**Background**
We build pool equipment for a large manufacturer, which sells it under its own name and reopens the price every year. It wants a cable-powered robotic pool cleaner for private pools up to 10 m long, at a middle price. Owners want floor, walls and waterline cleaned without hoses or attention. We expect to build 20,000 a year.

**Goals**
- Clean floors and climb vertical tiled or painted walls to the waterline.
- Travel at 0.25 m/s or more, and turn to any heading, also on the spot.
- Filter at least 12 m³/h with a clean filter, and hold back grit of 0.2 mm.
- Hold at least 2.5 litres of debris, which the owner empties with wet hands and no tools.
- Let a dealer renew worn parts with hand tools.
- Use bought parts with standard interfaces where possible, so that a second source can be brought in before the price talks.

**Constraints**
- At most 470 mm long, 450 mm wide and 300 mm high, and 8.5 kg dry, all without the cable.
- The existing poolside supply gives isolated 24 V DC. The cleaner may draw 150 W.
- The existing floating cable ends in a two-pole plug with an M16 × 1.5 threaded ring. The cable must not wind itself up. Owners will pull the cleaner to the edge by it, with up to 100 N.
- One hand lifts the cleaner out full of water, with up to 200 N.
- IP68 at 4 m depth, in chlorinated water. It is stored outdoors in the sun, at 5 to 45 °C.
- No finger may reach a fast-turning part.

**Design reasoning**

**What holds it on a wall**

The wall decides most of this cleaner, so I start there. On a vertical wall, friction must carry the whole submerged weight, and only water can press the cleaner on. The filter needs much flow at little pressure, which suits a propeller better than a centrifugal pump. If the propeller blows straight out of the top, its jet also presses the cleaner down. I expect 16 m³/h in all. Through a 70 mm duct that is 4.4 L/s at 1.15 m/s, or 5 N of thrust.

The inlet helps more. A soft skirt of 66 × 170 mm ends 6 mm above the surface. If 13.7 m³/h enters round its edge, through 2 × (66 + 170) × 6 = 2,830 mm², it flows at 1.3 m/s. The pressure there falls by about 0.9 kPa, which gives 10 N over the skirt. With 15 N of contact force and friction of 0.5 to 0.8, the tracks grip with 7 to 12 N.

The cleaner must therefore be almost weightless. The hull floods, and the solid parts, the dry motor box and the foam displace 6.6 litres, or 65 N. My parts add up to about 7.1 kg, so 3.5 to 5.5 N remains, by the grade of the glass-filled PP. Without the foam, nearly a litre of it, the weight would be about 12 N or more and the cleaner would slide down. Three floats sit in the nose and one in the tail, which keeps it level.

**Tracks, and two motors to steer them**

Four driven wheels would need four drives or a chain on each side. A toothed track is that chain and the tread in one piece, so I use two, 35 mm wide, in TPU. A keel inside each runs in grooves of the wheels and keeps it from walking off. I mould the track about 1.1% short and stretch it on, which saves a tensioner. The price is that wear slackens it.

One drive motor with a reversing clutch would be cheaper, but it turns the cleaner only in fixed steps. Any heading, and a turn on the spot, need a motor for each track. A gyroscope on the board measures the turn.

Each gear motor gives 0.55 N m at 200 rpm. A 14-tooth pinion drives 56 teeth inside the rear wheel, so the wheel gets 2.2 N m, or about 2 after losses, at 50 rpm. On a pitch radius of 56.5 mm that is 35 N of pull a side and 0.295 m/s. On a wall, grip limits the useful pull to at most 6 N a side. The rest is for rollers, sand and cable drag.

The front wheel has the same ring gear. There it turns a 28-tooth pinion, so each brush roller runs at twice wheel speed without a motor of its own. All four wheels are the same acetal moulding. They run on HDPE bushes wetted by the pool, because a seal at every wheel would cost more than it protects. Gear backlash of 0.3 mm lets sand pass.

**Keeping three motors dry**

Three separate sealed housings would need three sets of glands. I put both gear motors, the pump motor and the board into one box of glass-filled PP, with 3 mm walls. The gear motors lie across the tail, and the pump motor hangs upright in a tower of the lid. Only three shafts and one plug cross the wall. Each 8 mm shaft has two 8 × 22 × 6 lip seals with grease between them. The lid squeezes a 3 mm O-ring into a groove 2.3 mm deep, by 23%, under 16 screws.

The pump shaft carries a 66 mm propeller directly. Its pitch of 40 mm at 2,800 rpm would move 22 m³/h without slip, so 16 asks for 73% of that. Bars at the duct's mouth and a grille over its outlet leave gaps that narrow to under 5 mm.

**Hull, basket and deck**

The chassis is one white ASA moulding, since ASA stands sun and chlorine. At this volume moulds pay, and moulding brings the bosses, bearing seats and ribs with it. Thermoformed shells would need all of these added. The pump sucks the hull inward by an estimated 4 kPa, and by 9 with a blocked filter. A rib 39.5 mm high therefore crosses the floor between motor box and basket, and a frame of ribs stiffens the top cover round the basket's opening.

The PP basket is about 101 × 225 × 145 mm inside. Less the inlet chimney, it holds some 3 litres. Six woven meshes of 150 micron are moulded in. Two soft flaps close over the inlet when the pump stops, so the debris stays in. The owner slides a latch, a leaf spring raises the lid's edge, and the basket lifts out upward.

The handle is an arch of I section, 26 mm wide, with a bar 14 mm deep. With 200 N in the middle of 134 mm between its screws, the moment is 6.7 N m and the stress about 10 MPa. When the cleaner hangs nose down, the pull also bends the bar sideways, which makes it about 13 MPa, still low for ASA, which yields at some 40. The cable ends in a bought swivel with slip rings. Its hexagon bears under the top cover, from which ribs lead to the nearest screws. A slack 6.5 mm lead runs from it in one loop to an M12 plug on the motor box, so no pull reaches the plug.

The roller cores are sawn PVC pipe, which needs no mould, with moulded plugs cemented in. The motor brackets are stamped stainless steel. Fifty-four tapping screws are the same 4.2 × 16.

**Building it and opening it again**

The motor unit is built and leak-tested first, then lowered into the chassis and screwed from below. Drive pinions follow. The rollers lift in from underneath and are pinned by their own pinions and one stainless axle. Each side frame arrives with wheels, idler and track already on it, takes five screws, and is hidden by a snap-on panel. The cable lead is plugged in while the top is held aside. A dealer prises off a panel, removes five screws and has the track in hand. A brush sleeve pulls off its tube once the roller is out.

**Against the brief**

- Size: met, at 424 mm over the stretched tracks, 408 mm wide and 266 mm over the handle.
- Mass: met by estimate, at 7.5 kg with an allowance over the parts' sum.
- Speed and steering: met by calculation, at 0.295 m/s.
- Climbing: to be tested. This is the narrowest margin. If the whole allowance is used up, the submerged weight is (7.5 − 6.6) × 9.81 = 9 N, too much for a slippery wall, and the foam must grow. Some 0.4 litres more would bring it back to about 5.5 N, but the model doesn't have them, and their place in the hull has still to be worked out. So has the weight at the waterline, where the nose floats leave the water and lose lift.
- Filtered flow: to be tested, estimated at 13.7 m³/h. The other 2 m³/h or so leak through the hull's gaps unfiltered.
- Grit and debris: met for the water that passes the basket, with 150 micron and about 3 litres. Grit in the leak isn't held back, so those gaps must be narrowed.
- Emptying without tools: met, by a latch that slides 5 mm against a spring of about 5.5 N, finger notches 52 mm wide and a grip on the basket.
- Renewal with hand tools: met for tracks, brushes, wheels and bushes. New shaft seals and carbon brushes also need the motor unit taken out and a fresh leak test, so for them it is missed. I therefore propose the whole unit as a leak-tested exchange part, which costs more than seals. The buyer has still to agree.
- Power: not yet shown. 24 × (4.6 + 2 × 0.8) = 149 W and under 1 W for the board leave less than 1% for errors of current measurement, so the limits must be calibrated or lowered. Peaks need a limit: with both gear motors at their 1.5 A limit it would be 182 W, or 7.6 A, and the supply cuts out at 7.5 A, which the pump would also pass if it started uncapped. The board therefore caps the pump at its rated 4.6 A and slows the tracks, or stops them, whenever the total passes 149 / 24 = 6.2 A, since a slower pump would loosen the cleaner's hold on a wall. Whether it does so before the supply cuts out is to be tested.
- Lifting and cable pull: the handle is met by calculation. The screws and covers behind it, and the swivel's seat, are to be tested.
- Cable: met for the M16 × 1.5 plug. Whether the swivel turns before the cable twists is to be tested.
- Sun, chlorine and storage at 5 to 45 °C: to be tested, above all on the tracks. The springs of lid and latch, in 301 and 304 steel, can pit and should become 316.
- IP68 at 4 m: to be tested on every box.
- Heat: to be tested. About 38 W of motor losses must leave through plastic walls. The temperature inside must be calculated first; if it is too high for motors or board, the box needs a metal wall.
- Fingers: met, by gaps that narrow to under 5 mm in the grille and between the mouth's bars. Gaps of 7 or 8 mm would stop a 12 mm test finger, but the probe for a small child's finger is 5.6 mm thick, and the blades turn some 20 mm below the grille. The bars take about a third of the grille's opening and a quarter of the mouth's, which costs some flow and thrust, so climbing and filtered flow must be tested with them fitted.
- Standard interfaces: partly met. Plug, O-ring and screws are standard, but the shaft ends of all three motors and the swivel are made to order. For these, a second maker's samples must pass our tests before the price talks.
- Price: not costed, which must be done before the talks. The many moulds, with separate left and right side frames and panels, are where I expect the yearly talks to press.

One weakness bears on clean floors. The rollers span 236 of 408 mm, so a strip of 86 mm on each side goes unbrushed in a single pass. The controller must keep its lanes within 236 mm of each other.

design.py (build123d, millimetres) builds the pieces and their assembly, and ends with product, the parts list, where each made piece names the folder of its shop programs. Its other words: bodies: what moves as one, the first standing still; joins: how the copies of a body hold; joints: a tree, each at 0 in the pose drawn; after: joints that move first; holds_by: the pair that keeps a setting, or hand, or load; stops: copies that meet at the end of a range; couples: gears, screws, belts and cables; rolls: how it runs on the floor; springs: their two ends; cables: drawn only; order: each copy with the way it comes from, and how far; show: about six seconds of the product at work; comes_out: pulls right out; along: threaded on before the wire is fixed; bends: pressed aside as the other moves; limbs: a latch, tab or flap that bends as part of its piece; yearly: how many are made in a year; spec: the ratings, loads, sizes and flows of such a product; drives: what moves each axis. Part 1 of 3:

FILE: design.py
"""Tracked robotic pool cleaner: a pump motor, and a gear motor for each track and its roller, whose difference in speed steers it."""

from functools import cache
from math import acos, atan2, cos, degrees, dist, hypot, radians, sin, tan

from build123d import *


# Mouldings and their screws
WALL = 2.5
RIB = 1.6
DRAFT = 0.6
BOSS_D = 9
PILOT_D, PILOT_L = 3.3, 14.3  # for tapping screws 4.2 x 16
CLEAR_D = 4.6
PLAY, SEAT_PLAY = 0.3, 0.06  # on the diameter of moulded running fits, and of the seats of the rear stub axles and the gear motors
BUSH_PLAY, CRUSH_RIB, CRUSH_RIBS = 0.2, (1.2, 1.2), 6  # each bush has play in its seat, and soft ribs that take it up
PLUG_D, PLUG_HEAD_D, PLUG_HEAD_H = 4, 6, 3.5  # pull-through plugs of the soft pieces

# Tracks. Side pieces are drawn in side view; their z is the distance from the middle of the robot.
WHEEL_X, WHEEL_Z = 149.5, 62.5
IDLER_X, IDLER_Z = -100, 133.5
TRACK_Y, TRACK_W, BAND_T, PITCH_LINE = 164, 35, 3.5, 1.45
LUGS, FIRST_LUG = 43, 150  # along the bottom run, from the rear wheel
LUG_H, LUG_ROOT, LUG_TIP = 4, 8.8, 7.4
SIPE_W, SIPE_H, SIPE_PITCH = 1.1, 1.2, 3
TOOTH_H, TOOTH_ROOT, TOOTH_TIP = 2.5, 5.2, 3
WHEEL_TEETH, IDLER_TEETH = 32, 8
TRACK_SHORT, TRACK_BITE = 2, 0.4  # how far the wheels stand beyond each end of it, and how far they lie in its inner face all round
KEEL_W, KEEL_H, KEEL_GAP, KEEL_ROOM = 2.2, 2.2, 2.6, 0.3  # a keel round the inside of the track, on its parting, runs in a groove of each wheel and idler
WHEEL_R = WHEEL_Z - LUG_H - BAND_T
IDLER_R = (WHEEL_R + PITCH_LINE) * IDLER_TEETH / WHEEL_TEETH - PITCH_LINE
REAR, FRONT, IDLER = (-WHEEL_X, WHEEL_Z), (WHEEL_X, WHEEL_Z), (IDLER_X, IDLER_Z)
STUBS = [REAR, FRONT]
PULLEYS = [((TRACK_SHORT - WHEEL_X, WHEEL_Z), WHEEL_R), ((WHEEL_X - TRACK_SHORT, WHEEL_Z), WHEEL_R), (IDLER, IDLER_R)]  # the bends of the track, and of all that follows its outline

# Wheels and gears
MODULE, PRESSURE_ANGLE, BACKLASH = 1.5, 20, 0.3
ADDENDUM, RING_ADDENDUM, TIP_ROOM = 1.2, 0.7, 0.25  # in modules; the pinions' long teeth stay in mesh when all play is taken up
RING_TEETH, DRIVE_TEETH, ROLLER_TEETH = 56, 14, 28
RING_D, RING_Y, GEAR_Y, DRIVE_GEAR_W, ROLLER_GEAR_W = 93, 154.5, 153.5, 18, 11
RIM_Y, RIM_W, RIM_T = 165, 24, 4.6
GROOVE_TOP, GROOVE_FLOOR, GROOVE_H = 6.4, 3.8, 2.8
WEB_Y, WEB_T, HUB_L, HUB_D = 173.3, 3, 17.2, 32
SPOKES, WINDOW_R, WINDOW_W, WINDOW_ANGLE = 4, 29, 16, 34
STUB_D, STUB_Y, PEDESTAL_Y = 22, 173, 192.2
WHEEL_BUSH_D, WHEEL_BUSH_FLANGE = 26, 1.5
KEY_W, KEY_H = 3, 2.5
DISC_T, PIP_D, PIP_R = 3, 2.6, 6.4
IDLER_STUB_D, IDLER_STUB_Y, IDLER_THREAD_L, IDLER_WASHER = 12, 164.6, 16, (4.3, 16, 1.2)
SHANK_D, SHANK_BORE, SOCKET_PLAY, PINION_FLOAT = 16, 10.4, 0.4, 1  # each drive pinion floats on its motor's shaft and follows its own bush
BUSH_D, BUSH_FLANGE_D, BUSH_Y0, BUSH_Y1 = 21, 27, 127, 150.5
DRIVE_ANGLE, ROLLER_ANGLE = 40, -48  # where the pinions lie in their wheels

# Side frames and panels
FRAME_Y, FRAME_T, FRAME_RIM, FRAME_RIM_Y, FRAME_WALL_INSET = 199.5, 2.3, 1.8, 203.8, 4.5
PANEL_Y, PANEL_T, PANEL_INSET = FRAME_Y + FRAME_T, 2.2, 2
FRAME_SCREWS = [(-62, 70), (-30, 40), (93, 25), (97, 105)]  # the last two flank the front wheel
RIB_Y, SPOKE_ANGLES = RIM_Y + RIM_W + 1.2, (22, 48, 90, 116, 140, 160)
FRAME_SEAT_Y, WELL_D = 146, 17.5
HOOK_X, HOOK_ROWS = (-165, -55, 45, 165), ((28, -1), (97, 1))  # height of each row and the way that its barbs point
HOOK_W, HOOK_T, HOOK_BARB, HOOK_NOSE, PRY_AT = 10, 1.5, 0.8, 3, 600

# Body: a rounded plan on the seam's plane, which falls toward the nose
TILT, SEAM_Z = 6.7, 167.7
BODY_L, BODY_W, BODY_R, BODY_U = 402, 326, 68, 2
FLARE = [(0, 0), (48, 8), (190, 11.5)]  # depth under the seam, and how far the wall has come in
FLOOR_Z = 28
BELLY = [(-204, 92), (-150, FLOOR_Z), (98, FLOOR_Z), (106, 99), (216, 99)]
BELLY_RADII = [50, 4, 45]
PONTOON_Y0, PONTOON_Y1, PONTOON_INSET = 127, 162, 3
NOTCH_X, NOTCH_Y, RECESS_Z = (-115, -53), 110, 35
RECESS_X, RECESS_W, RECESS_RIBS = (-143, -21), 192, (-44, -13, 13, 44)
CROSS_W, CROSS_HUB_D, CROSS_DRAFT = 6.4, 17, 5  # two broad diagonals in the recess, and the hub in which they meet
CROSS_T, WEEP_D = 2, 3  # they are hollow from above, and drain through the hub
JOIST_X, JOIST_T, JOIST_Z = RECESS_X[1] + WALL / 2, 2, 70  # a rib from pontoon to pontoon, between motor unit and basket, keeps the floor flat under the pump's suction
INLET_X, INLET_L, INLET_W, THROAT_Z = 52, 40, 146, 33
NOZZLE_T, NOZZLE_Z, NOZZLE_TAPER, NOZZLE_SQUEEZE = 1.8, 41, 8, 0.3  # the skirt's soft nozzle, which seals in the basket
SKIRT_X, SKIRT_W, SKIRT_Z, SKIRT_T = (18, 84), 170, 6, 2
SKIRT_LIPS, SKIRT_SLITS, SLIT_W, SLIT_H = (25.5, 77), (40, 62), 1.4, 12
SKIRT_PLUGS = [(x, y) for x in (22, 80.5) for y in (-70, 0, 70)]
DRAIN_X, DRAIN_Y, DRAIN_L, DRAIN_W = 22, 111, 124, 26
DRAIN_SLOTS, DRAIN_PLUGS, FLAP_T = (-42, -14, 14, 42), (-48, -16, 16, 48), 1.5
GATE_MARK_D, FLAP_SEAM_X = 14, 45
PILLAR_X, PILLAR_Y, COVE = (88, 97), 117, 3  # a pillar on each pontoon ahead of the skirt, and the blend from the rear ramp into the pontoons

# Rollers
ROLLER_END, ROLLER_GAP, SLEEVE_D, END_FLANGE_D = 118, 0.2, 55, 63
FINS, FIN_ROOT, FIN_TIP, FIN_SLIT, FIN_ANGLE = 16, 2.4, 1.6, 1.2, 11.25
FIN_R = 48  # each fin bends by 1.1 on the floor as it passes
FINGERS = 5  # into which each fin of a sleeve is slit
SLEEVE_L = ROLLER_END - FIN_SLIT / 2
TUBE_D, TUBE_T, TUBE_Y = 50, 2.4, 2.2  # PVC pipe 50 x 2.4
TUBE_L = ROLLER_END - TUBE_Y
SLEEVE_BORE, INNER_FLANGE_D = 48.8, 47.5
DOGS, DOG_W, DOG_L = 4, 4, 4  # they stand on the end plug's flange and drive the sleeve by its notches
SPIGOT_L, COLLAR_L, HEX_AF, HEX_L, LEAD_IN = 12, 6.5, 12.5, 18, 0.8
GLUE_PLAY = 0.06  # on the diameter of the plugs, which are set in the tube with PVC solvent cement
AXLE_D, CLIP_GROOVE_D, CLIP_D, CLIP_T, AXLE_TAIL = 8, 7, 14, 0.9, 2.5  # groove for DIN 6799 size 7
CLIP_Y = GEAR_Y + ROLLER_GEAR_W + 0.3
AXLE_L = 2 * (CLIP_Y + CLIP_T + AXLE_TAIL)

# Top cover; heights count from the seam's plane
# The seam, the top of the band, and two rows of the rounded crown: height, inset at the sides, the tail and the nose, and corner radius
CROWN = [(0, 0, 0, 0, BODY_R), (7, 0.3, 1, 2.5, BODY_R), (18, 5.5, 14.5, 15, 60), (27.5, 16, 31, 33, 46)]
CROWN_WALL = [(0, 1), (0.3, 1), (0.7, 0.7), (0.85, 0.55)]  # at each row, the shares of the wall that point down and inward
TRAY_H, DECK_H, DECK_SKIRT_H = 19, 29.5, 24.5
DECK_U, DECK_L, DECK_W, DECK_R, DECK_GAP = 1, 334, 290, 44, 0.4
COVER_SCREWS = [(x, y) for x in (-85, 20, 125) for y in (-136, 136)]
COVER_SEAT, GUIDE_H = 21, 6  # under the seam
BEAM_T, BEAM_H, FRONT_BEAM_H, GIRDER_Y = 1.8, 18, 30, 130  # a frame of ribs, carried by the screws' wells, keeps the basket's seat flat under the pump's suction
REAR_BEAM_U, FRONT_BEAM_U, TWIN_U, TWIN_L = -19, 100, -30, 240  # the rear one stops above the duct's flange and so has a twin, past whose ends the air gets out
PUMP_COVER_SCREWS = [(u, s * y) for u, y in ((-138, 94), (-49, 127)) for s in (-1, 1)]
NOSE_SCREWS = [(156, -66), (156, 66)]  # their bosses, and a rib between them, hold the nose floats down
DRIVER_D, VENT_D, VENTS = 7, 2.5, [(-171, -20), (-171, 20)]
FINGER_SIZE, FINGER_Y = (20, 52), 68
AIR_U, AIR_D, AIR_YS = -12, 4, (-86, -43, 0, 43, 86)  # they let the air out of the basket, and lie ahead of its mesh in the flow
HINGE_U, HINGE_W, HINGE_PIN_D, LID_OPEN, LID_END = -29, 247, 4.4, 105, 108
LIP_L, LIP_W, REST_Y, REST_AT = 5, 28, 108, 22
LATCH_U, LATCH_L, LATCH_W, LATCH_TRAVEL, THUMB_U, THUMB_W = 110, 28, 22, 5, 11, 18
SPRING_D, SPRING_WIRE, SPRING_COILS, SPRING_FITTED, SPRING_FREE, SPRING_U = 5, 0.5, 12, 22, 28, 126.5
LEAF_U, LEAF_Y, LEAF_W, LEAF_T, LEAF_ROOT, LEAF_L, LEAF_BEND_R = 143, 25, 10, 0.4, 6, 35, 2  # the spring that lifts the freed lid
LEAF_ANGLE, LEAF_FREE = 9.6, 8  # it presses with 3.7 N and lifts the lid's edge by 3.5
HANDLE_U, HANDLE_L, HANDLE_W, HANDLE_H, HANDLE_R, HANDLE_SCREW_Y = -138, 160, 26, 52, 42, 67
HAND_L, HAND_H, HAND_R, HAND_WELL = 114, 38, 22, (44, 106)  # with the well in the deck, the hand has 48 under the bar
SWIVEL_AT, SWIVEL_THREAD, SWIVEL_AF = (-95, 82), 25, 32

# Trim: the robot displaces 6.6 litres and weighs about 4 N under water (3.5 to 5.5 by the grade of the glass-filled PP), roughly a third of what its tracks grip on a wall, and its buoyancy acts above its weight
FLOAT_SIZE, FLOAT_R, FLOAT_H, FENCE_H, FENCE_BITE = (36, 76), 6, 51, 10, 1.3
NOSE_FLOATS = [(160, y) for y in (-78, 0, 78)]
TAIL_U, TAIL_NECK, TAIL_L, TAIL_H = -148, (36, 168), 44, 80  # the tail float is shut in between the top cover and the ribs of the box's lid

# Filter basket
BASKET_X, BASKET_SIZE, BASKET_R, BASKET_Z, BASKET_T, BASKET_DRAFT = 41, (102, 226), 5, 35, 2, 1.2
BASKET_FLANGE, CHIMNEY_Z = (124, 246), 62
PORT_X, PORT_Y, PORT_SIZE = 56.5, 39, (28, 62)
INLET_FLAP_SIZE, INLET_PLUG_X, INLET_PLUGS = (44, 72), 35.5, (-24, 0, 24)
MESH_SIZE, MESH_R, MESH_T, MESH_Z, MESH_Y, MESH_BORDER, MESH_BAR = (88, 128), 3, 0.3, 102, 55, 4, 4
GRIP_SIZE, GRIP_H = (84, 30), 15

# Motor unit
BOX_AT, BOX_SIZE, BOX_R, BOX_T, BOX_DRAFT = (-93, 0), (114, 188), 12, 3, 1
BOX_Z, BOX_RIM_Z, BOX_FLANGE, LID_RIB_H = 40.7, 108, 17.5, 8
BOX_FEET = [(x, y) for x in (-102, -62) for y in (-83, 83)]
CORD_D, CORD_LINE, CORD_GROOVE_W, CORD_GROOVE_H = 3, 4.2, 4, 2.3
LID_SCREW_LINE, LID_SIDE_SCREWS, LID_END_SCREWS = 12.7, (-60, -20, 20, 60), (-103, -67)
SEAL_D, SEAL_W, SEALS, SEAL_MOUTH, KEEPER_H = 22, 6, 2, 2.4, 1  # two seals on each shaft, with grease between them; seats to DIN 3760
GEARMOTOR_Y, GEARMOTOR_D, GEARBOX_L, GEARMOTOR_L, SADDLE_Y = 89.5, 36, 33, 73, 30
GEARMOTOR_PILOT, GEARMOTOR_PILOT_L, GEARMOTOR_PCD, MOTOR_SHAFT_D, MOTOR_FLAT = 16, 7.5, 28, 8, 7
MOTOR_SHAFT_L, TANG_AF, TANG_L, TANG_THREAD_L, TANG_WASHER = 35, 6, 12, 9, (3.2, 9, 0.8)  # its end has two flats and is tapped M3
BRACKET_T, BRACKET_R, BRACKET_HALF, BRACKET_TAB, BRACKET_FOOT, BRACKET_SLOT = 1.2, 1.2, 18, (18.7, 29), 12.5, 1.6  # the tab ends short of the supply's plug and its wires
BRACKET_HOLES = (GEARMOTOR_PILOT + 0.2, 3.2, 5)
PUMP_X, PUMP_Z, PUMP_D, PUMP_L, PUMP_PILOT, PUMP_PCD, PUMP_LEAD_ANGLE = -72, 143, 63, 95, 25, 50, 45
TIE_L, TIE_SINK, INSERT_D, INSERT_L = 100, 3, 6, 8  # two tie screws draw the pump motor onto blind inserts
TOWER_T, SOCKET_AT, SOCKET_D, SOCKET_RISE, CABLE_D = 4, (-60, 68), 16, 8, 6.5  # M12 panel socket with an M16 tail
PROP_Z, PROP_D, PROP_HUB_D, PROP_HUB_L, PROP_PITCH = 168, 66, 15, 13, 40
BLADES, BLADE_ANGLE, BLADE_T = 3, 84, 2.4
DUCT_D, DUCT_Z, DUCT_FLANGE_D, DUCT_LEG_R, DUCT_FOOT_Z = 70, 164, 108, 46.5, 128
GUARD_ANGLES, GUARD_R, GUARD_Z = range(15, 106, 10), (39, 44), 141  # bars from each leg to the next; gaps of 4 to 5 keep even a small child's fingers from the propeller
BOARD_AT, BOARD_SIZE, BOARD_R, BOARD_T, BOARD_Z = (-93, 55.5), (104, 44), 6, 1.6, 57
BOARD_HOLES, BOARD_HOLE_D = [(-46.5, -16.5), (-46.5, 16.5), (46.5, -16.5), (46.5, 12)], 3.2  # one is offset, so that it fits one way only
SUPPLY_SOCKET, PUMP_SOCKET, DRIVE_SOCKETS = (-9, 15), (26, 15), [(2, -17), (2, -9)]
POWER_PLUG, DRIVE_PLUG = (7.9, 8.5, 16.5), (14.9, 5.8, 9.8)  # mated JST VH, 2 ways, and XH, 5 ways
VH_PITCH = 3.96
DESICCANT_AT, DESICCANT_SIZE = (-66, -56), (46, 30)

ADD, CUT, KEEP = Mode.ADD, Mode.SUBTRACT, Mode.INTERSECT
MIDDLE = [(0, 0)]
DECK = Plane((0, 0, SEAM_Z), (cos(radians(TILT)), 0, -sin(radians(TILT))), (sin(radians(TILT)), 0, cos(radians(TILT))))


def polar(r, angle, centre=(0, 0)):
    return centre[0] + r * cos(radians(angle)), centre[1] + r * sin(radians(angle))


def lean(depth, draft=DRAFT):
    """How far a drafted wall comes in over this depth."""
    return abs(depth) * tan(radians(draft))


def deck_z(x, h=0):
    """Height above the floor, at x, of the plane h above the seam."""
    return SEAM_Z - x * tan(radians(TILT)) + h / cos(radians(TILT))


def on_deck(x, h):
    """Place along the deck of the upright at x, h above the seam."""
    return DECK.to_local_coords(Vector(x, 0, deck_z(x, h))).X


def side(s):
    """The side view's plane for the right (-1) or the left (1): its z points outward."""
    return Plane((0, 0, 0), (-s, 0, 0), (0, s, 0))


DRIVE = polar(MODULE * (RING_TEETH - DRIVE_TEETH) / 2, DRIVE_ANGLE, REAR)
ROLLER = polar(MODULE * (RING_TEETH - ROLLER_TEETH) / 2, ROLLER_ANGLE, FRONT)
SIDES = (-1, 1)  # right, left
BUSHES = [(s, centre) for s in SIDES for centre in (DRIVE, ROLLER)]
FAR, POCKET_Y, TRACK_MIDDLE = BODY_L / 2, PONTOON_Y0 + WALL, TRACK_Y + TRACK_W / 2
FLOOR_TOP, BOX_FLOOR_Z, TOWER_Z = FLOOR_Z + WALL, BOX_Z + BOX_T, PUMP_Z + TOWER_T
BOX_WALL_Y, LID_TOP = BOX_SIZE[1] / 2, BOX_RIM_Z + BOX_T
DRIVE_SEAL_Y, PUMP_SEAL_Z, SEAT_L = GEARMOTOR_Y + GEARMOTOR_PILOT_L + 0.5, TOWER_Z + 0.5, SEALS * SEAL_W
BRACKET_Z, BRACKET_SCREWS = DRIVE[1] - BRACKET_T / 2, BOX_FEET[:2]
POST_WEB_Z = (RECESS_Z + BRACKET_Z + BOX_T) / 2  # the closed web between the wet and the dry screw hole of a bracket's post
BRACKET_SCREW = (BRACKET_SCREWS[1][0] - DRIVE[0], GEARMOTOR_Y - BRACKET_SCREWS[1][1])
BOARD_SCREWS = [(BOARD_AT[0] + x, BOARD_AT[1] + y) for x, y in BOARD_HOLES]
LID_SPOTS = [((BOX_AT[0] + s * (BOX_SIZE[0] / 2 + LID_SCREW_LINE), y), 90 - s * 90) for s in SIDES for y in LID_SIDE_SCREWS]  # each screw, and the way out from the wall
LID_SPOTS += [((x, s * (BOX_WALL_Y + LID_SCREW_LINE)), s * 90) for s in SIDES for x in LID_END_SCREWS]
LID_SPOTS += [(polar(BOX_R + LID_SCREW_LINE, s * a, (BOX_AT[0] + k * (BOX_SIZE[0] / 2 - BOX_R), s * (BOX_WALL_Y - BOX_R))), s * a) for s in SIDES for k, a in ((1, 45), (-1, 135))]
LID_SCREWS = [spot for spot, _ in LID_SPOTS]
DUCT_LEGS = [polar(DUCT_LEG_R, a, (PUMP_X, 0)) for a in (60, 180, 300)]
GEARMOTOR_HOLES = [polar(GEARMOTOR_PCD / 2, a) for a in range(45, 360, 90)]
PUMP_SCREWS = [(PUMP_X, s * PUMP_PCD / 2) for s in SIDES]
DECK_SCREWS, LEAF_SCREW = [*PUMP_COVER_SCREWS, *NOSE_SCREWS], (LEAF_U, LEAF_Y)
OUTLET_U, BASKET_U = on_deck(PUMP_X, TRAY_H), on_deck(BASKET_X, TRAY_H)


# Outlines: each takes how far it is grown, so that it can be drafted


def rounded(size, r=0):
    def outline(grow):
        with BuildSketch() as sketch:
            if r:
                RectangleRounded(size[0] + 2 * grow, size[1] + 2 * grow, max(r + grow, 0.2))
            else:
                Rectangle(size[0] + 2 * grow, size[1] + 2 * grow)
        return sketch.sketch.face()

    return outline


def cornered(points):
    """A polygon through points that run anticlockwise."""

    def outline(grow):
        corners = [Vector(*p) for p in points]
        out = [(b - a).normalized().cross(Vector(0, 0, 1)) for a, b in zip(corners, corners[1:] + corners[:1])]
        return Face(Wire.make_polygon([p + (out[k - 1] + out[k]) * (grow / (1 + out[k - 1].dot(out[k]))) for k, p in enumerate(corners)]))

    return outline


def hexagon(af):
    return cornered([polar(af / 2 / cos(radians(30)), a) for a in range(0, 360, 60)])


def flatted(d, flat):
    """A circle with one flat toward +x, measuring flat across it."""

    def outline(grow):
        r, x = d / 2 + grow, flat - d / 2 + grow
        y = (r * r - x * x) ** 0.5
        return Face(Wire([Edge.make_three_point_arc((x, y), (-r, 0), (x, -y)), Edge.make_line((x, -y), (x, y))]))

    return outline


def tang(d, af):
    """A circle with two flats, toward +x and -x."""

    def outline(grow):
        r, x = d / 2 + grow, af / 2 + grow
        y = (r * r - x * x) ** 0.5
        return Face(Wire([Edge.make_three_point_arc((x, y), (0, r), (-x, y)), Edge.make_line((-x, y), (-x, -y)), Edge.make_three_point_arc((-x, -y), (0, -r), (x, -y)), Edge.make_line((x, -y), (x, y))]))

    return outline


def arch(length, height, r, foot=2):
    """A bridge whose legs slope at 15 degrees, and run on by foot under its base."""

    def outline(grow):
        centre = (length / 2 - lean(height, 15) - r * tan(radians(37.5)), height - r)
        bend = [polar(r + grow, a, centre) for a in (15, 52.5, 90)]
        toe = (bend[0][0] + lean(bend[0][1] + foot, 15), -foot)
        other = [(-x, y) for x, y in (*bend[::-1], toe)]
        return Face(Wire([Edge.make_line(toe, bend[0]), Edge.make_three_point_arc(*bend), Edge.make_line(bend[2], other[0]), Edge.make_three_point_arc(*other[:3]), Edge.make_line(*other[2:]), Edge.make_line(other[3], toe)]))

    return outline


def gear(teeth, addendum=ADDENDUM, dedendum=1.1, backlash=BACKLASH / 2):
    """An involute gear with a tooth on +x."""
    pitch = MODULE * teeth / 2
    base = pitch * cos(radians(PRESSURE_ANGLE))
    involute = lambda r: degrees(tan(acos(min(base / r, 1))) - acos(min(base / r, 1)))

    def outline(grow):
        root, tip, edges = pitch - dedendum * MODULE + grow, pitch + addendum * MODULE + grow, []
        half = lambda r: 90 / teeth + degrees((1.1 * grow - backlash / 2) / pitch) + involute(pitch) - involute(r)
        for k in range(teeth):
            up, down, following = [[polar(r, (k + step) * 360 / teeth + way * half(r)) for r in (root, pitch, tip)] for step, way in ((0, -1), (0, 1), (1, -1))]
            edges += [Edge.make_three_point_arc(*up), Edge.make_line(up[2], down[2]), Edge.make_three_point_arc(*down[::-1]), Edge.make_line(down[0], following[0])]
        return Face(Wire(edges))

    return outline


def sprocket(r, teeth):
    """A rim with grooves for the track's teeth, one of them on +x."""

    def outline(grow):
        top, floor, step, edges = r + grow, r - GROOVE_H + grow, 360 / teeth, []
        wide, narrow = degrees((GROOVE_TOP / 2 - grow) / top), degrees((GROOVE_FLOOR / 2 - grow) / floor)
        for a in (k * step for k in range(teeth)):
            groove = [polar(top, a - wide), polar(floor, a - narrow), polar(floor, a + narrow), polar(top, a + wide)]
            edges += [Edge.make_line(p, q) for p, q in zip(groove, groove[1:])]
            edges.append(Edge.make_three_point_arc(groove[-1], polar(top, a + step / 2), polar(top, a + step - wide)))
        return Face(Wire(edges))

    return outline


def run_normals():
    """The outward direction of the bottom, top and rear runs of the track."""
    pairs = zip(PULLEYS, PULLEYS[1:] + PULLEYS[:1])
    return [(degrees(atan2(b[1] - a[1], b[0] - a[0]) - acos((ra - rb) / dist(a, b))) + 180) % 360 - 180 for (a, ra), (b, rb) in pairs]


def loop(offset):
    """The track's inner face in side view, moved outward by offset."""
    normals = run_normals()

    def outline(grow):
        arcs = [[polar(r + offset + grow, normals[k - 1] + f * ((normals[k] - normals[k - 1]) % 360), c) for f in (0, 0.5, 1)] for k, (c, r) in enumerate(PULLEYS)]
        return Face(Wire([e for arc, following in zip(arcs, arcs[1:] + arcs[:1]) for e in (Edge.make_three_point_arc(*arc), Edge.make_line(arc[2], following[0]))]))

    return outline


def track_legs():
    """For each run and the bend after it: start, normal, length, the pulley's centre and radius, and the bend's length on the pitch line."""
    normals, legs = run_normals(), []
    for k, ((a, ra), (b, rb)) in enumerate(zip(PULLEYS, PULLEYS[1:] + PULLEYS[:1])):
        start, wrap = polar(ra, normals[k], a), (normals[(k + 1) % 3] - normals[k]) % 360
        legs.append((start, normals[k], dist(start, polar(rb, normals[k], b)), b, rb, radians(wrap) * (rb + PITCH_LINE)))
    return legs


TRACK_LENGTH = sum(run + bend for _, _, run, _, _, bend in track_legs())
TOOTH_PITCH = TRACK_LENGTH / LUGS / 2


def on_track(s):
    """The place s along the track, with its x pointing outward."""
    s %= TRACK_LENGTH
    for start, normal, run, centre, r, bend in track_legs():
        if s <= run:
            return Location(polar(s, normal + 90, start), normal)
        if s <= run + bend:
            angle = normal + degrees((s - run) / (r + PITCH_LINE))
            return Location(polar(r, angle, centre), angle)
        s -= run + bend


def groove_angle(pulley):
    """Where a tooth of the track lies on this wheel or idler."""
    s = 0
    for _, normal, run, centre, r, bend in track_legs():
        if dist(centre, pulley) < r:
            return normal + degrees((FIRST_LUG - s - run) % TOOTH_PITCH / (r + PITCH_LINE))
        s += run + bend


def pinion_angle(wheel, centres, teeth):
    """Where a tooth of the pinion lies, when it meshes with its wheel on the line of centres at that angle."""
    return centres + (groove_angle(wheel) - centres) * RING_TEETH / teeth


# Features, which act on the piece that is being built. Each has its size at z0 and narrows by its draft toward z1.


def lofted(wires):
    """A ruled loft, whose flat faces are true planes."""
    faces = Solid.make_loft(wires, True).faces()
    flat = lambda face: face.geom_type == GeomType.BSPLINE and face.is_planar
    return Solid(Shell([Face(face.outer_wire()) if flat(face) else face for face in faces]))


def drafted(outline, z0, z1, draft=DRAFT):
    if not draft:
        return Solid.extrude(outline(0).moved(Pos(0, 0, z0)), (0, 0, z1 - z0))
    return lofted([outline(grow).outer_wire().moved(Pos(0, 0, z)) for z, grow in ((z0, 0), (z1, -lean(z1 - z0, draft)))])


def place(solid, spots=MIDDLE, mode=ADD, on=Plane.XY):
    add([solid.moved(on.location * (spot if isinstance(spot, Location) else Pos(*spot))) for spot in spots], mode=mode)


def pad(outline, z0, z1, spots=MIDDLE, draft=DRAFT, mode=ADD, on=Plane.XY):
    place(drafted(outline, z0, z1, draft), spots, mode, on)


def post(d, z0, z1, spots=MIDDLE, draft=DRAFT, mode=ADD, on=Plane.XY):
    foot, height = Plane((0, 0, z0), (1, 0, 0), (0, 0, z1 - z0)), abs(z1 - z0)
    place(Solid.make_cone(d / 2, d / 2 - lean(height, draft), height, foot) if draft else Solid.make_cylinder(d / 2, height, foot), spots, mode, on)


def hole(d, z0, z1, spots=MIDDLE, draft=0, on=Plane.XY):
    post(d, z0, z1, spots, draft, CUT, on)


def pilot(z0, z1, spots, on=Plane.XY):
    hole(PILOT_D, z0, z1, spots, DRAFT, on)


def rib_solids(lines, z0, z1, t=RIB):
    return [drafted(rounded((dist(a, b), t)), z0, z1).moved(Location(((a[0] + b[0]) / 2, (a[1] + b[1]) / 2), degrees(atan2(b[1] - a[1], b[0] - a[0])))) for a, b in lines]


def ribs(lines, z0, z1, t=RIB, mode=ADD):
    add(rib_solids(lines, z0, z1, t), mode=mode)


def turned(points, spots=MIDDLE, mode=ADD, on=Plane.XY):
    """A section of (radius, z) revolved about z."""
    place(Solid.revolve(Face(Wire.make_polygon([(r, 0, z) for r, z in points])), 360, Axis.Z), spots, mode, on)


def plugs(z, grip, spots):
    """Barbed plugs that stand on z and are pulled through a wall grip thick; a negative grip points them down."""
    head = grip + PLUG_HEAD_H * grip / abs(grip)
    turned([(0, z), (PLUG_D / 2, z), (PLUG_D / 2 - 0.05, z + grip), (PLUG_HEAD_D / 2 - 0.3, z + grip), (1.2, z + head), (0, z + head)], spots)


def fence(size, r, z, spots, up=1):
    """A low wall that pinches a soft block of this size, with teeth that bite into it."""
    pad(lambda grow: rounded(size, r)(grow + RIB), z - 2 * up, z + up * FENCE_H, spots)
    pad(lambda grow: rounded(size, r)(grow - 0.3), z, z + up * (FENCE_H + 1), spots, -DRAFT, CUT)
    teeth = [Location((s * size[0] / 2, k * size[1] / 4), 0) for s in (-1, 1) for k in (-1, 0, 1)] + [Location((k * size[0] / 4, s * size[1] / 2), 90) for s in (-1, 1) for k in (-1, 0, 1)]
    pad(rounded((2 * FENCE_BITE, RIB)), z - 2 * up, z + up * (FENCE_H - 1), [Pos(*spot) * tooth for spot in spots for tooth in teeth])


def seal_seat(z):
    """Radius and height along a shaft's seal seat, which starts at z: the bore for the seals and their retaining ring, and a lead-in."""
    r, top = SEAL_D / 2, z + SEAT_L
    return [(r, z), (r, top + KEEPER_H + 0.3), (r + 0.4, top + SEAL_MOUTH), (0, top + SEAL_MOUTH)]


def around(count, start=0):
    return [Rot(0, 0, start + k * 360 / count) for k in range(count)]


def span(x, y):
    """The rectangle between two x and two y."""
    return cornered([(min(x), min(y)), (max(x), min(y)), (max(x), max(y)), (min(x), max(y))])


def plan(inset, sides=0, tail=0, nose=0, r=BODY_R):
    """The body's outline from above, drawn in at its sides, tail and nose, and then inset all round."""
    return rounded((BODY_L - tail - nose, BODY_W - 2 * sides), r)(-inset).outer_wire().moved(Pos(BODY_U + (tail - nose) / 2, 0))


# Body


def bowl(inset):
    """The flared wall under the seam; a room runs on past the seam."""
    (_, top), (depth, step) = FLARE[:2]
    rows = [(-4, top - 4 * step / depth), *FLARE[1:]] if inset else FLARE
    return lofted([plan(inset + more).moved(Pos(0, 0, -d) * DECK.location) for d, more in rows])


def belly_profile(inset):
    """The underside in side view: rear ramp, floor, and the arch over the rollers."""
    top = SEAM_Z + 60
    with BuildSketch(Plane.XZ) as profile:
        add(cornered([*BELLY, (BELLY[-1][0], top), (BELLY[0][0], top)])(-inset))
        for corner, r, way in zip(BELLY[1:], BELLY_RADII, (-1, -1, 1)):
            fillet(profile.vertices().sort_by_distance((*corner, 0))[0], r + way * inset)
    return profile.sketch.face()


def belly(inset):
    """All that lies above the underside."""
    return Solid.extrude(belly_profile(inset).moved(Pos(0, -BODY_W, 0)), (0, 2 * BODY_W, 0))


def coves():
    """The blends from the rear ramp into the pontoons."""
    with BuildPart() as pair:
        add(lofted([belly_profile(inset).outer_wire().moved(Pos(0, y, 0)) for inset, y in ((0.5, PONTOON_Y0 - COVE - 0.5), (-COVE - 1, PONTOON_Y0 + 1))]))
        add(bowl(0.4), mode=KEEP)
        pad(span((-FAR, NOTCH_X[0] + 2), (0, FAR)), 0, BELLY[0][1], draft=0, mode=KEEP)
        mirror(about=Plane.XZ)
    return pair.part


def pillars(inset):
    """The pillars ahead of the skirt; with an inset, their hollows."""
    foot = WHEEL_Z - WHEEL_R + PONTOON_INSET + 0.5
    outline = lambda s: lambda grow: span(PILLAR_X, (s * PILLAR_Y, s * (PONTOON_Y0 + 1.5)))(grow - inset)
    return [drafted(outline(s), FLOOR_Z + 1 + 2 * inset, foot + inset) for s in SIDES]


def pontoons(foot, z0, z1):
    """Both pontoons, solid. Their inner faces stand foot from the middle at z0 and open toward z1."""
    with BuildPart() as pair:
        pad(loop(-PONTOON_INSET), PONTOON_Y1, PONTOON_Y0 - 4, draft=-DRAFT, on=Plane.XZ)
        pad(rounded((2 * BODY_L, 2 * foot)), z0, z1, draft=-DRAFT, mode=CUT)
        mirror(about=Plane.XZ)
    return pair.part


def tub(inset):
    """The room in the chassis, inset from its outside."""
    with BuildPart() as room:
        add(bowl(inset))
        add(belly(inset), mode=KEEP)
        add(pontoons(PONTOON_Y0 - 1 + WALL - inset, 0, SEAM_Z), mode=CUT)
    return room.part


def floor_recesses(grow):
    """The ribbed recess and the two notches, from below."""
    (x0, x1), reach = NOTCH_X, PONTOON_Y1 + 4 if not grow else POCKET_Y - 1
    flare = lean(reach - NOTCH_Y, 1)
    notch = cornered([(x0, NOTCH_Y), (x1, NOTCH_Y), (x1 + flare, reach), (x0 - flare, reach)])
    recess, low = span(RECESS_X, (-RECESS_W / 2, RECESS_W / 2)), FLOOR_Z + 1 if grow else 0
    notches = drafted(lambda g: notch(g + grow), RECESS_Z + grow, low, -1)
    return [drafted(lambda g: recess(g + grow), RECESS_Z + grow, low, -1), notches, notches.mirror(Plane.XZ)]


def floor_cross(inset):
    """The diagonals of the recess and their hub; with an inset, their hollow, which stops short of the corners."""
    length, top, foot = RECESS_X[1] - RECESS_X[0], RECESS_Z + WALL + 0.5, FLOOR_Z + inset if inset else FLOOR_Z - 0.5
    centre, flare = (sum(RECESS_X) / 2, 0), 2 * (lean(top - RECESS_Z, CROSS_DRAFT) - inset)
    bar = rounded((hypot(length, RECESS_W) + 4 - 5 * inset, CROSS_W + flare))
    with BuildPart() as cross:
        pad(bar, top, foot, [Location(centre, s * degrees(atan2(RECESS_W, length))) for s in SIDES], CROSS_DRAFT)
        post(CROSS_HUB_D + flare, top, foot, [centre], CROSS_DRAFT)
    return cross.part


def inlet(more):
    return lambda grow: rounded((INLET_L, INLET_W), 2.5)(grow + more).moved(Pos(INLET_X, 0))


def drain_spots(along, across):
    return [(DRAIN_X + x, s * (DRAIN_Y + across)) for x in along for s in (-1, 1)]


@cache
def make_chassis():
    x0, x1 = RECESS_X
    with BuildPart() as recess:
        add(floor_recesses(0)[0])
        ribs([((x0 - 2, y), (x1 + 2, y)) for y in RECESS_RIBS], RECESS_Z + 1, 0, 2.2, CUT)
        add(floor_cross(0), mode=CUT)
        post(BOSS_D + 2, RECESS_Z + 1, RECESS_Z - 1, BOX_FEET, mode=CUT)
    with BuildPart() as humps:
        add(floor_recesses(WALL))
        add(belly(1), mode=KEEP)
    with BuildPart() as pocket:
        pad(loop(-PONTOON_INSET - WALL + 0.3), PONTOON_Y1 + 1, POCKET_Y, on=Plane.XZ)
        fillet(pocket.edges().group_by(Axis.Y)[-1], WALL / 2)
        mirror(about=Plane.XZ)
    high, low, front_low, front_high = FRAME_SCREWS
    with BuildPart() as beams:  # they tie the bosses for the side frames and the seats of the bushes to the pontoons' rims
        ribs([((high[0], SEAM_Z), high), (high, low), (low, (low[0], 0)), ((front_low[0], 0), front_low), (front_low, front_high), (front_high, (front_high[0], SEAM_Z))], POCKET_Y - 1, FRAME_SEAT_Y - 2.5, 2)
        ribs([(polar(HUB_D / 2 - 1, a, REAR), polar(2 * WHEEL_R, a, REAR)) for a in (DRIVE_ANGLE, 135, 180, 270)], POCKET_Y - 1, BUSH_Y1 - 3, 2)
        ribs([(polar(BUSH_D / 2 + 1.5, a, ROLLER), polar(WHEEL_R + 16, a, ROLLER)) for a in (0, 100, 270)], POCKET_Y - 1, BUSH_Y1 - 3, 2)
        pad(loop(-PONTOON_INSET - 1.2), PONTOON_Y0, PONTOON_Y1, draft=0, mode=KEEP)
    with BuildPart() as chassis:
        add(bowl(0))
        add(belly(0), mode=KEEP)
        add(pontoons(PONTOON_Y0 - 1, SEAM_Z - 30, 0))
        add([*coves().solids(), *pillars(0)])
        add([tub(WALL), *pillars(WALL)], mode=CUT)
        add(pocket.part, mode=CUT)
        add(humps.part)
        add([*recess.solids(), *floor_recesses(0)[1:], floor_cross(CROSS_T)], mode=CUT)
        hole(WEEP_D, FLOOR_Z - 1, FLOOR_TOP, [((x0 + x1) / 2, 0)])
        # the motor box stands in four cups, and is screwed from below
        turned([(0, RECESS_Z + 1), (BOSS_D / 2 + 2.2, RECESS_Z + 1), (BOSS_D / 2 + 2, RECESS_Z + WALL + 2), (BOSS_D / 2 + 0.5, RECESS_Z + WALL + 2), (BOSS_D / 2 + 0.25, RECESS_Z + WALL), (0, RECESS_Z + WALL)], BOX_FEET)
        hole(CLEAR_D + 0.4, FLOOR_Z, BOX_Z, BOX_FEET)
        # inlet throat, drain slots and the holes for the soft pieces
        pad(inlet(NOZZLE_T + 2.2), FLOOR_Z + 1, THROAT_Z, draft=1)
        pad(inlet(NOZZLE_T + 0.2), FLOOR_Z - 1, THROAT_Z + 1, draft=1, mode=CUT)
        pad(rounded((22, 11), 3), FLOOR_Z - 1, FLOOR_TOP + 1, drain_spots(DRAIN_SLOTS, 4), 0, CUT)
        hole(PLUG_D + 0.1, FLOOR_Z - 1, FLOOR_TOP + 1, SKIRT_PLUGS + drain_spots(DRAIN_PLUGS, -8))
        turned([(GATE_MARK_D / 2 - 1.2, FLOOR_Z - 1), (GATE_MARK_D / 2 + 0.4, FLOOR_Z - 1), (GATE_MARK_D / 2, FLOOR_Z + 0.4), (GATE_MARK_D / 2 - 0.8, FLOOR_Z + 0.4)], mode=CUT)
        # the floor's cross rib bridges the rear drain slots, so that the water leaves from both sides of it
        ribs([((JOIST_X, 1 - POCKET_Y), (JOIST_X, POCKET_Y - 1))], FLOOR_Z + 1, JOIST_Z, JOIST_T)
        # in the pontoons: bosses for the side frames, and seats for the pinions' bushes
        right = Plane.XZ.location * beams.part
        add([*right.solids(), *right.mirror(Plane.XZ).solids()])
        for s in (-1, 1):
            spots = [(-s * x, z) for x, z in FRAME_SCREWS]
            post(BOSS_D + 0.4, POCKET_Y - 1, FRAME_SEAT_Y, spots, on=side(s))
            pad(rounded((WELL_D, RIB + 0.2)), POCKET_Y - 1, FRAME_SEAT_Y - 2.2, [Location(p, a) for p in spots for a in (0, 90)], on=side(s))
            # a socket takes the end of the rear stub axle right beside the drive pinion's bush; its face keeps the wheel on
            rear = [(s * WHEEL_X, WHEEL_Z)]
            post(HUB_D + 0.6, POCKET_Y - 1, STUB_Y - 0.1, rear, 0.5, on=side(s))
            hole(HUB_D - 4, STUB_Y, POCKET_Y, rear, 0.5, side(s))
            pad(rounded((HUB_D - 2, RIB + 0.6)), POCKET_Y - 1, STUB_Y - 0.4, [Location(rear[0], a) for a in (30, 90, 150)], 0.5, on=side(s))
            r = (STUB_D + SEAT_PLAY) / 2
            turned([(0, STUB_Y), (r + 0.6, STUB_Y), (r - lean(PEDESTAL_Y - STUB_Y + 2), STUB_Y - 2), (r - lean(PEDESTAL_Y - FRAME_SEAT_Y), FRAME_SEAT_Y), (0, FRAME_SEAT_Y)], rear, CUT, side(s))
            post(BOSS_D + 0.4, POCKET_Y - 1, FRAME_SEAT_Y, rear, on=side(s))
            pilot(FRAME_SEAT_Y + 1, POCKET_Y + 0.5, spots + rear, side(s))
        for s, (x, z) in BUSHES:
            post(BUSH_D + 2 * WALL + 0.4, POCKET_Y - 1, BUSH_Y1, [(-s * x, z)], on=side(s))
            hole(BUSH_D + BUSH_PLAY, BUSH_Y1, PONTOON_Y0 - 2, [(-s * x, z)], DRAFT, side(s))
            pad(rounded((KEY_W + 0.3, 6)), BUSH_Y1 + 1, BUSH_Y1 - KEY_H - 0.3, [(-s * x, z + BUSH_D / 2 + 1)], mode=CUT, on=side(s))
        # bosses for the top cover, and a fence round each float
        for x, y in COVER_SCREWS[::2]:
            top, spots = deck_z(x, -COVER_SEAT), [(x, y), (x, -y)]
            post(BOSS_D, top, top - PILOT_L - 2, spots, -DRAFT)
            pilot(top + 1, top - PILOT_L, spots)
        fence(FLOAT_SIZE, FLOAT_R, BELLY[-1][1] + WALL, NOSE_FLOATS)
    return chassis.part


@cache
def crown(inset):
    """The upright band of the top cover, and the crown that rolls over from it to the deck; a room runs on past the seam."""
    rows = [plan(inward * inset, *row).moved(Pos(0, 0, h - down * inset)) for (h, *row), (down, inward) in zip(CROWN, CROWN_WALL)]
    band = [plan(inset - 0.2).moved(Pos(0, 0, -GUIDE_H - 1)), *rows[:2]] if inset else rows[:2]
    with BuildPart() as skin:
        add(lofted(band))
        add(Solid.make_loft(rows[1:]))
    return skin.part


def deck_outline(more):
    return lambda grow: rounded((DECK_L, DECK_W), DECK_R)(grow + more).moved(Pos(DECK_U, 0))


def cover_wells(grow):
    """The wells of the cover's screws, which stand upright on the chassis' bosses."""
    wells = []
    for x, y in COVER_SCREWS:
        seat = DECK.to_local_coords(Vector(x, y, deck_z(x, -COVER_SEAT) + WALL * (1 - grow / 2)))
        well = drafted(rounded((17 + 2 * grow, 10 + 2 * grow), 4 + grow), seat.Z - 3, TRAY_H + (1 if grow < 2 else -1), -DRAFT).moved(Pos(seat.X - 3.2, y))
        wells.append(well.split(Plane(seat, z_dir=(-sin(radians(TILT)), 0, cos(radians(TILT)))), Keep.TOP))
    return wells


def basket_opening():
    return rounded((BASKET_SIZE[0] + 10.5, BASKET_SIZE[1] + 9), BASKET_R + 3)


@cache
def make_top_cover():
    under, top = TRAY_H - WALL, CROWN[-1][0] - 1.5
    with BuildPart() as guide:
        pad(rounded((22, RIB + 0.2)), top, -GUIDE_H, [(9, 0)])
        with BuildSketch(Plane.XZ):
            Polygon((0, 0), (3, 0), (5.4, -GUIDE_H), (11, -GUIDE_H), (18, under), (18, top), (0, top), align=None)
        extrude(amount=RIB, both=True, mode=KEEP)
    guides = [Location((u, s * BODY_W / 2), -s * 90) for u in (-120, -35, 65) for s in (-1, 1)]
    guides += [Location((BODY_U + s * BODY_L / 2, y), 90 + s * 90) for y in (-60, 60) for s in (-1, 1)]
    # ribs lead the pull of the handle and of the cable to the crown and the nearest screw
    (rear, rear_y), (front, front_y) = PUMP_COVER_SCREWS[1::2]
    well, well_y = on_deck(COVER_SCREWS[1][0], 0), COVER_SCREWS[1][1]
    braces = [((rear, s * rear_y), end) for s in (-1, 1) for end in ((-FAR, s * rear_y), (rear, s * FAR), (well - 4, s * well_y))]
    braces += [(SWIVEL_AT, end) for end in ((rear, rear_y), (well, well_y), (front, front_y))]
    beam = lambda u, length=DECK_W + 4: ((u, -length / 2), (u, length / 2))
    girders = [((well, s * GIRDER_Y), (on_deck(COVER_SCREWS[-1][0], 0), s * GIRDER_Y)) for s in SIDES]
    with BuildPart() as tray:
        pad(deck_outline(DECK_GAP + 2), under, CROWN[-1][0], draft=-1)
        place(guide.part, guides)  # they set the cover in the chassis' rim
        ribs(braces, top, under - 10, RIB + 0.2)
        add(crown(0.8), mode=KEEP)
    with BuildPart() as cover:
        add(crown(0))
        add(crown(WALL), mode=CUT)
        add(tray.part)
        add(cover_wells(2))
        ribs([*girders, beam(REAR_BEAM_U), beam(TWIN_U, TWIN_L)], under + 1, under - BEAM_H, BEAM_T)
        ribs([beam(FRONT_BEAM_U)], under + 1, under - FRONT_BEAM_H, BEAM_T)
        post(BOSS_D, under + 1, TRAY_H - PILOT_L - 2, [*DECK_SCREWS, LEAF_SCREW])
        pad(hexagon(SWIVEL_AF + 4.4), under + 1, under - 10.5, [SWIVEL_AT])  # a pocket for the swivel's hexagon, which takes the cable's pull from below
        pad(hexagon(SWIVEL_AF + 0.4), under, under - 11, [SWIVEL_AT], -DRAFT, CUT)
        fence(TAIL_NECK, FLOAT_R, under, [(TAIL_U, 0)], -1)
        ribs([[(u, y / 4) for u, y in NOSE_SCREWS]], under + 1, TRAY_H - PILOT_L - 2)
        pad(deck_outline(DECK_GAP - 0.1), TRAY_H, DECK_H, draft=-1, mode=CUT)
        add(cover_wells(0), mode=CUT)
        hole(CLEAR_D + 0.6, -COVER_SEAT - 3, 0, [(on_deck(x, -COVER_SEAT + 1.2), y) for x, y in COVER_SCREWS])
        pilot(TRAY_H + 1, TRAY_H - PILOT_L, DECK_SCREWS)
        pilot(TRAY_H + 1, TRAY_H - PILOT_L - 3, [LEAF_SCREW])  # it runs through, as this screw passes only the thin spring
        # openings for the basket, the duct and the swivel, and vents that let the air out
        pad(basket_opening(), under - 1, TRAY_H + 1, [(BASKET_U, 0)], 0, CUT)
        r = DUCT_D / 2 + WALL + 0.3
        turned([(0, under - 0.5), (r + 1.75, under - 0.5), (r, TRAY_H - WALL / 2), (r, TRAY_H + 1), (0, TRAY_H + 1)], [(OUTLET_U, 0)], CUT)
        hole(VENT_D, TRAY_H + 2, DECK_H, VENTS)
        hole(SWIVEL_THREAD + 0.4, under - 1, TRAY_H + 1, [SWIVEL_AT])
        # cradles for the lid's pins
        cradles, r = [(HINGE_U + 2, s * (HINGE_W / 2 + 2.4)) for s in (-1, 1)], (HINGE_PIN_D + PLAY) / 2
        pad(rounded((17, 3.8)), TRAY_H - 1, DECK_H - WALL - 0.4, cradles)
        with BuildSketch(Plane.XZ):
            with Locations((HINGE_U, DECK_SKIRT_H + 3)):
                SlotCenterToCenter(6, 2 * r, rotation=90)
        extrude(amount=HINGE_W / 2 + 5, both=True, mode=CUT)
        # guides for the latch and the seat of its spring
        seat, rail = SPRING_U + SPRING_FITTED, LATCH_W / 2 + RIB / 2 + 0.3
        ribs([((LATCH_U + 6, s * rail), (seat + 1, s * rail)) for s in (-1, 1)] + [((seat + 1, -rail - 0.6), (seat + 1, rail + 0.6))], TRAY_H - 1, DECK_H - WALL - 0.3, 2 - 0.2)
        ribs([((seat - 4.5, s * (SPRING_D / 2 + 1)), (seat + 1, s * (SPRING_D / 2 + 1))) for s in (-1, 1)], TRAY_H - 1, DECK_SKIRT_H)
        # cheeks that keep the lid's spring straight
        ribs([[(LEAF_U + k * LEAF_ROOT, LEAF_Y + s * (LEAF_W / 2 + RIB / 2 + 0.2)) for k in SIDES] for s in SIDES], TRAY_H - 1, TRAY_H + 2)
    return cover.part


def deck_shell(region, front=FAR):
    """What lies in this region of the dark deck: a plate with a short skirt, hollow as far as front."""
    with BuildPart() as shell:
        pad(deck_outline(0), DECK_SKIRT_H, DECK_H, draft=2)
        fillet(shell.edges().group_by(Axis.Z)[-1], 1)
        with BuildPart(mode=CUT):
            pad(deck_outline(-2.2), DECK_SKIRT_H - 1, DECK_H - WALL, draft=2)
            pad(span((-FAR, front), (-FAR, FAR)), DECK_SKIRT_H - 2, DECK_H, draft=2, mode=KEEP)
        pad(region, DECK_SKIRT_H - 0.5, DECK_H + 0.5, draft=1, mode=KEEP)
    return shell.part


def deck_wells(spots):
    """Screw wells, on which a piece of the deck stands."""
    post(BOSS_D + 4.2, DECK_H - 1, TRAY_H, spots, 1)
    hole(BOSS_D, DECK_H + 1, TRAY_H + WALL, spots, 1)
    hole(CLEAR_D, TRAY_H - 1, DECK_H, spots)


def driver_holes(screws):
    """A driver reaches these screws of the top cover through the deck, so that the top comes off as one."""
    hole(DRIVER_D, DECK_H - WALL - 1, DECK_H + 1, [(on_deck(x, DECK_H - WALL / 2), y) for x, y in screws])


HINGE_R = DECK_H - DECK_SKIRT_H
PUMP_COVER_END = HINGE_U - HINGE_R * tan(radians(LID_OPEN / 2)) - 0.5
EAR_END = HINGE_U + 5.5

@cache
def make_pump_cover():
    ear, under = HINGE_W / 2 + 0.5, DECK_H - WALL
    with BuildPart() as cover:
        add(deck_shell(cornered([(-FAR, -FAR), (EAR_END, -FAR), (EAR_END, -ear), (PUMP_COVER_END, -ear), (PUMP_COVER_END, ear), (EAR_END, ear), (EAR_END, FAR), (-FAR, FAR)])))
        deck_wells(PUMP_COVER_SCREWS)
        driver_holes(COVER_SCREWS[:2])
        ribs([((HANDLE_U + u, -112), (HANDLE_U + u, 112)) for u in (-12, -6.2, 6.2, 12)] + [((HANDLE_U - 12, s * y), (PUMP_COVER_END - 1, s * y)) for y in (HAND_WELL[1] / 2 + 1, REST_Y) for s in SIDES], under + 1, TRAY_H)
        # a well under the handle, whose wall carries on the ribs
        pad(lambda grow: rounded(HAND_WELL, 12)(grow + WALL), under + 1, TRAY_H + 0.5, [(HANDLE_U, 0)], 2)
        pad(rounded(HAND_WELL, 12), DECK_H + 1, TRAY_H - 1, [(HANDLE_U, 0)], 2, CUT)
        # two buttresses, on whose tips the open lid rests
        u, h = polar(REST_AT, LID_OPEN, polar(HINGE_R, LID_OPEN + 90, (HINGE_U, DECK_SKIRT_H)))
        with BuildPart():
            with BuildSketch(Plane.XZ):
                Polygon((u - 26, DECK_H - 1), (PUMP_COVER_END - 0.6, DECK_H - 1), polar(-4, LID_OPEN, (u, h)), (u, h), (u - 3, h), align=None)
            extrude(amount=REST_Y + WALL, both=True)
            pad(rounded((2 * FAR, 3)), DECK_H - 1, h, [(0, -REST_Y), (0, REST_Y)], 1, KEEP)
        # outlet: a raised bezel with a grille of rings and spokes
        r, outlet = DUCT_D / 2, [(OUTLET_U, 0)]
        turned([(0, TRAY_H + 0.5), (r + 2, TRAY_H + 0.5), (r + 2.2, under), (r + 4, under), (r + 4, DECK_H), (r + 2, DECK_H + 2), (0, DECK_H + 2)], outlet)
        turned([(0, TRAY_H), (r + 0.2, TRAY_H), (r, DECK_SKIRT_H), (r + 0.3, DECK_H + 3), (0, DECK_H + 3)], outlet, CUT)
        for ring in (8.5, 15.4, 22.3, 29.2):  # the gaps narrow to 4.9
            turned([(ring - 1, DECK_SKIRT_H), (ring + 1, DECK_SKIRT_H), (ring + 0.75, DECK_H + 1), (ring - 0.75, DECK_H + 1)], outlet)
        ribs([(polar(-r - 1, a, outlet[0]), polar(r + 1, a, outlet[0])) for a in range(0, 180, 60)], DECK_SKIRT_H, DECK_H + 1, 2)
        hole(SWIVEL_AF + 7, under - 1, DECK_H + 1, [SWIVEL_AT])
        hole(CLEAR_D, under - 1, DECK_H + 1, [(HANDLE_U, s * HANDLE_SCREW_Y) for s in (-1, 1)])
    return cover.part


@cache
def make_filter_lid():
    half, under, seat = HINGE_W / 2, DECK_H - WALL, TRAY_H + BASKET_T
    with BuildPart() as barrel:
        with BuildSketch(Plane.XZ):
            with Locations((HINGE_U, DECK_SKIRT_H)):
                Circle(HINGE_R)
        extrude(amount=half, both=True)
        pad(span((HINGE_U - 2 * HINGE_R, HINGE_U + 2 * HINGE_R), (-half + 0.05, half - 0.05)), DECK_SKIRT_H, DECK_H + 1, mode=KEEP)
        hole(2 * (HINGE_R - WALL), WALL - half, half - WALL, [(HINGE_U, DECK_SKIRT_H)], on=Plane.XZ)
        pad(span((HINGE_U, HINGE_U + 2 * HINGE_R), (WALL - half, half - WALL)), DECK_SKIRT_H - 1, under, draft=0, mode=CUT)
    wing = EAR_END + 2.6
    with BuildPart() as lid:
        add(deck_shell(cornered([(HINGE_U, -half), (wing, -half), (wing, -FAR), (LID_END, -FAR), (LID_END, FAR), (wing, FAR), (wing, half), (HINGE_U, half)]), LID_END - 2.2))
        add(barrel.part)
        for s in (-1, 1):
            post(HINGE_PIN_D, half - WALL + 0.2, half + 5.5, [(-s * HINGE_U, DECK_SKIRT_H)], 0, on=side(s))
        # the rim that presses on the basket, and ribs within it
        rim = lambda more: lambda grow: basket_opening()(grow + more)
        pad(rim(3.6), under + 1, seat, [(BASKET_U, 0)])
        pad(rim(1.8), under, seat - 1, [(BASKET_U, 0)], -DRAFT, CUT)
        reach = BASKET_SIZE[0] / 2 + 8
        ribs([((BASKET_U - reach, y), (BASKET_U + reach, y)) for y in (-REST_Y, -65, -22, 22, 65, REST_Y)], under + 1, seat + 1)
        hole(AIR_D, under - 1, DECK_H + 1, [(AIR_U, y) for y in AIR_YS])
        # the lip that the latch holds down
        with BuildSketch(Plane.XZ):
            Polygon((LID_END - 2.1, DECK_SKIRT_H - WALL), (LID_END + LIP_L - 2, DECK_SKIRT_H - WALL), (LID_END + LIP_L, DECK_SKIRT_H - 0.6), (LID_END + LIP_L, DECK_SKIRT_H), (LID_END - 2.2, DECK_SKIRT_H), align=None)
        extrude(amount=LIP_W / 2, both=True)
    return lid.part


@cache
def make_nose_cover():
    start, notch, under = LID_END + 0.7, LIP_W / 2 + 1, DECK_H - WALL
    back = LID_END + LIP_L + 1
    with BuildPart() as cover:
        add(deck_shell(cornered([(start, -FAR), (FAR, -FAR), (FAR, FAR), (start, FAR), (start, notch), (back, notch), (back, -notch), (start, -notch)])))
        deck_wells(NOSE_SCREWS)
        driver_holes(COVER_SCREWS[-2:])
        across = [(start + FINGER_SIZE[0] + 3, 36, 100), (back + 2, 100, 126)]
        ribs([((u, s * y0), (u, s * y1)) for u, y0, y1 in across for s in (-1, 1)] + [((back + 1, y), (DECK_U + DECK_L / 2 - 8, y)) for y in (-100, -36, 36, 100)], under + 1, TRAY_H)
        # two notches, where fingers get under the lid's edge
        pad(rounded((2 * FINGER_SIZE[0], FINGER_SIZE[1]), 10), under - 1, DECK_H + 1, [(start, s * FINGER_Y) for s in (-1, 1)], -2, CUT)
        # the ends of this window stop the latch
        pad(span((LATCH_U + THUMB_U, LATCH_U + THUMB_U + 3 + LATCH_TRAVEL), (-THUMB_W / 2 - 0.4, THUMB_W / 2 + 0.4)), under - 1, DECK_H + 1, draft=0, mode=CUT)
    return cover.part


LATCH_FOOT, LATCH_UNDER, LATCH_TOP = TRAY_H + 0.1, DECK_SKIRT_H + 0.25, DECK_H - WALL - 0.2


@cache
def make_latch():
    seat, rail = SPRING_U - LATCH_U, LATCH_W / 2 - RIB / 2
    with BuildPart() as latch:
        with BuildSketch(Plane.XZ):
            Polygon((0, LATCH_UNDER), (LATCH_L, LATCH_UNDER), (LATCH_L, LATCH_TOP), (1.7, LATCH_TOP), (0, LATCH_UNDER + 0.5), align=None)
        extrude(amount=LATCH_W / 2, both=True)
        ribs([((6, y), (LATCH_L, y)) for y in (-rail, rail)] + [((seat - RIB / 2, -rail), (seat - RIB / 2, rail))], LATCH_UNDER, LATCH_FOOT)
        ribs([((seat - 1, s * (SPRING_D / 2 + 1)), (LATCH_L, s * (SPRING_D / 2 + 1))) for s in (-1, 1)], LATCH_UNDER, LATCH_FOOT)
        pad(span((THUMB_U, THUMB_U + 3), (-THUMB_W / 2, THUMB_W / 2)), LATCH_TOP, DECK_H + 4)
        fillet(latch.edges().group_by(Axis.Z)[-1], 0.8)
    return latch.part


def make_latch_spring():
    with BuildPart() as spring:
        post(SPRING_D, 0, SPRING_FITTED, draft=0)
        hole(SPRING_D - 2 * SPRING_WIRE, 0, SPRING_FITTED)
    return spring.part


def make_lid_spring():
    """A leaf whose root lies on z = 0 round the origin, and whose arm rises toward -x."""
    t, r, way = LEAF_T, LEAF_BEND_R, 180 - LEAF_ANGLE
    centre = (-LEAF_ROOT, r + t)
    under, over = [[polar(q, 270 - k * LEAF_ANGLE, centre) for k in (0, 0.5, 1)] for q in (r + t, r)]
    with BuildPart() as leaf:
        with BuildSketch(Plane.XZ):
            with BuildLine():
                Polyline(over[0], (LEAF_ROOT, t), (LEAF_ROOT, 0), under[0])
                Polyline(under[2], polar(LEAF_L, way, under[2]), polar(LEAF_L, way, over[2]), over[2])
                ThreePointArc(*under)
                ThreePointArc(*over)
            make_face()
        extrude(amount=LEAF_W / 2, both=True)
        hole(CLEAR_D, -1, t + 1)
    return leaf.part


HANDLE_BAND, HANDLE_TOE = 3.4, 1  # the toe of each foot is cut back to a flat, which takes the gate
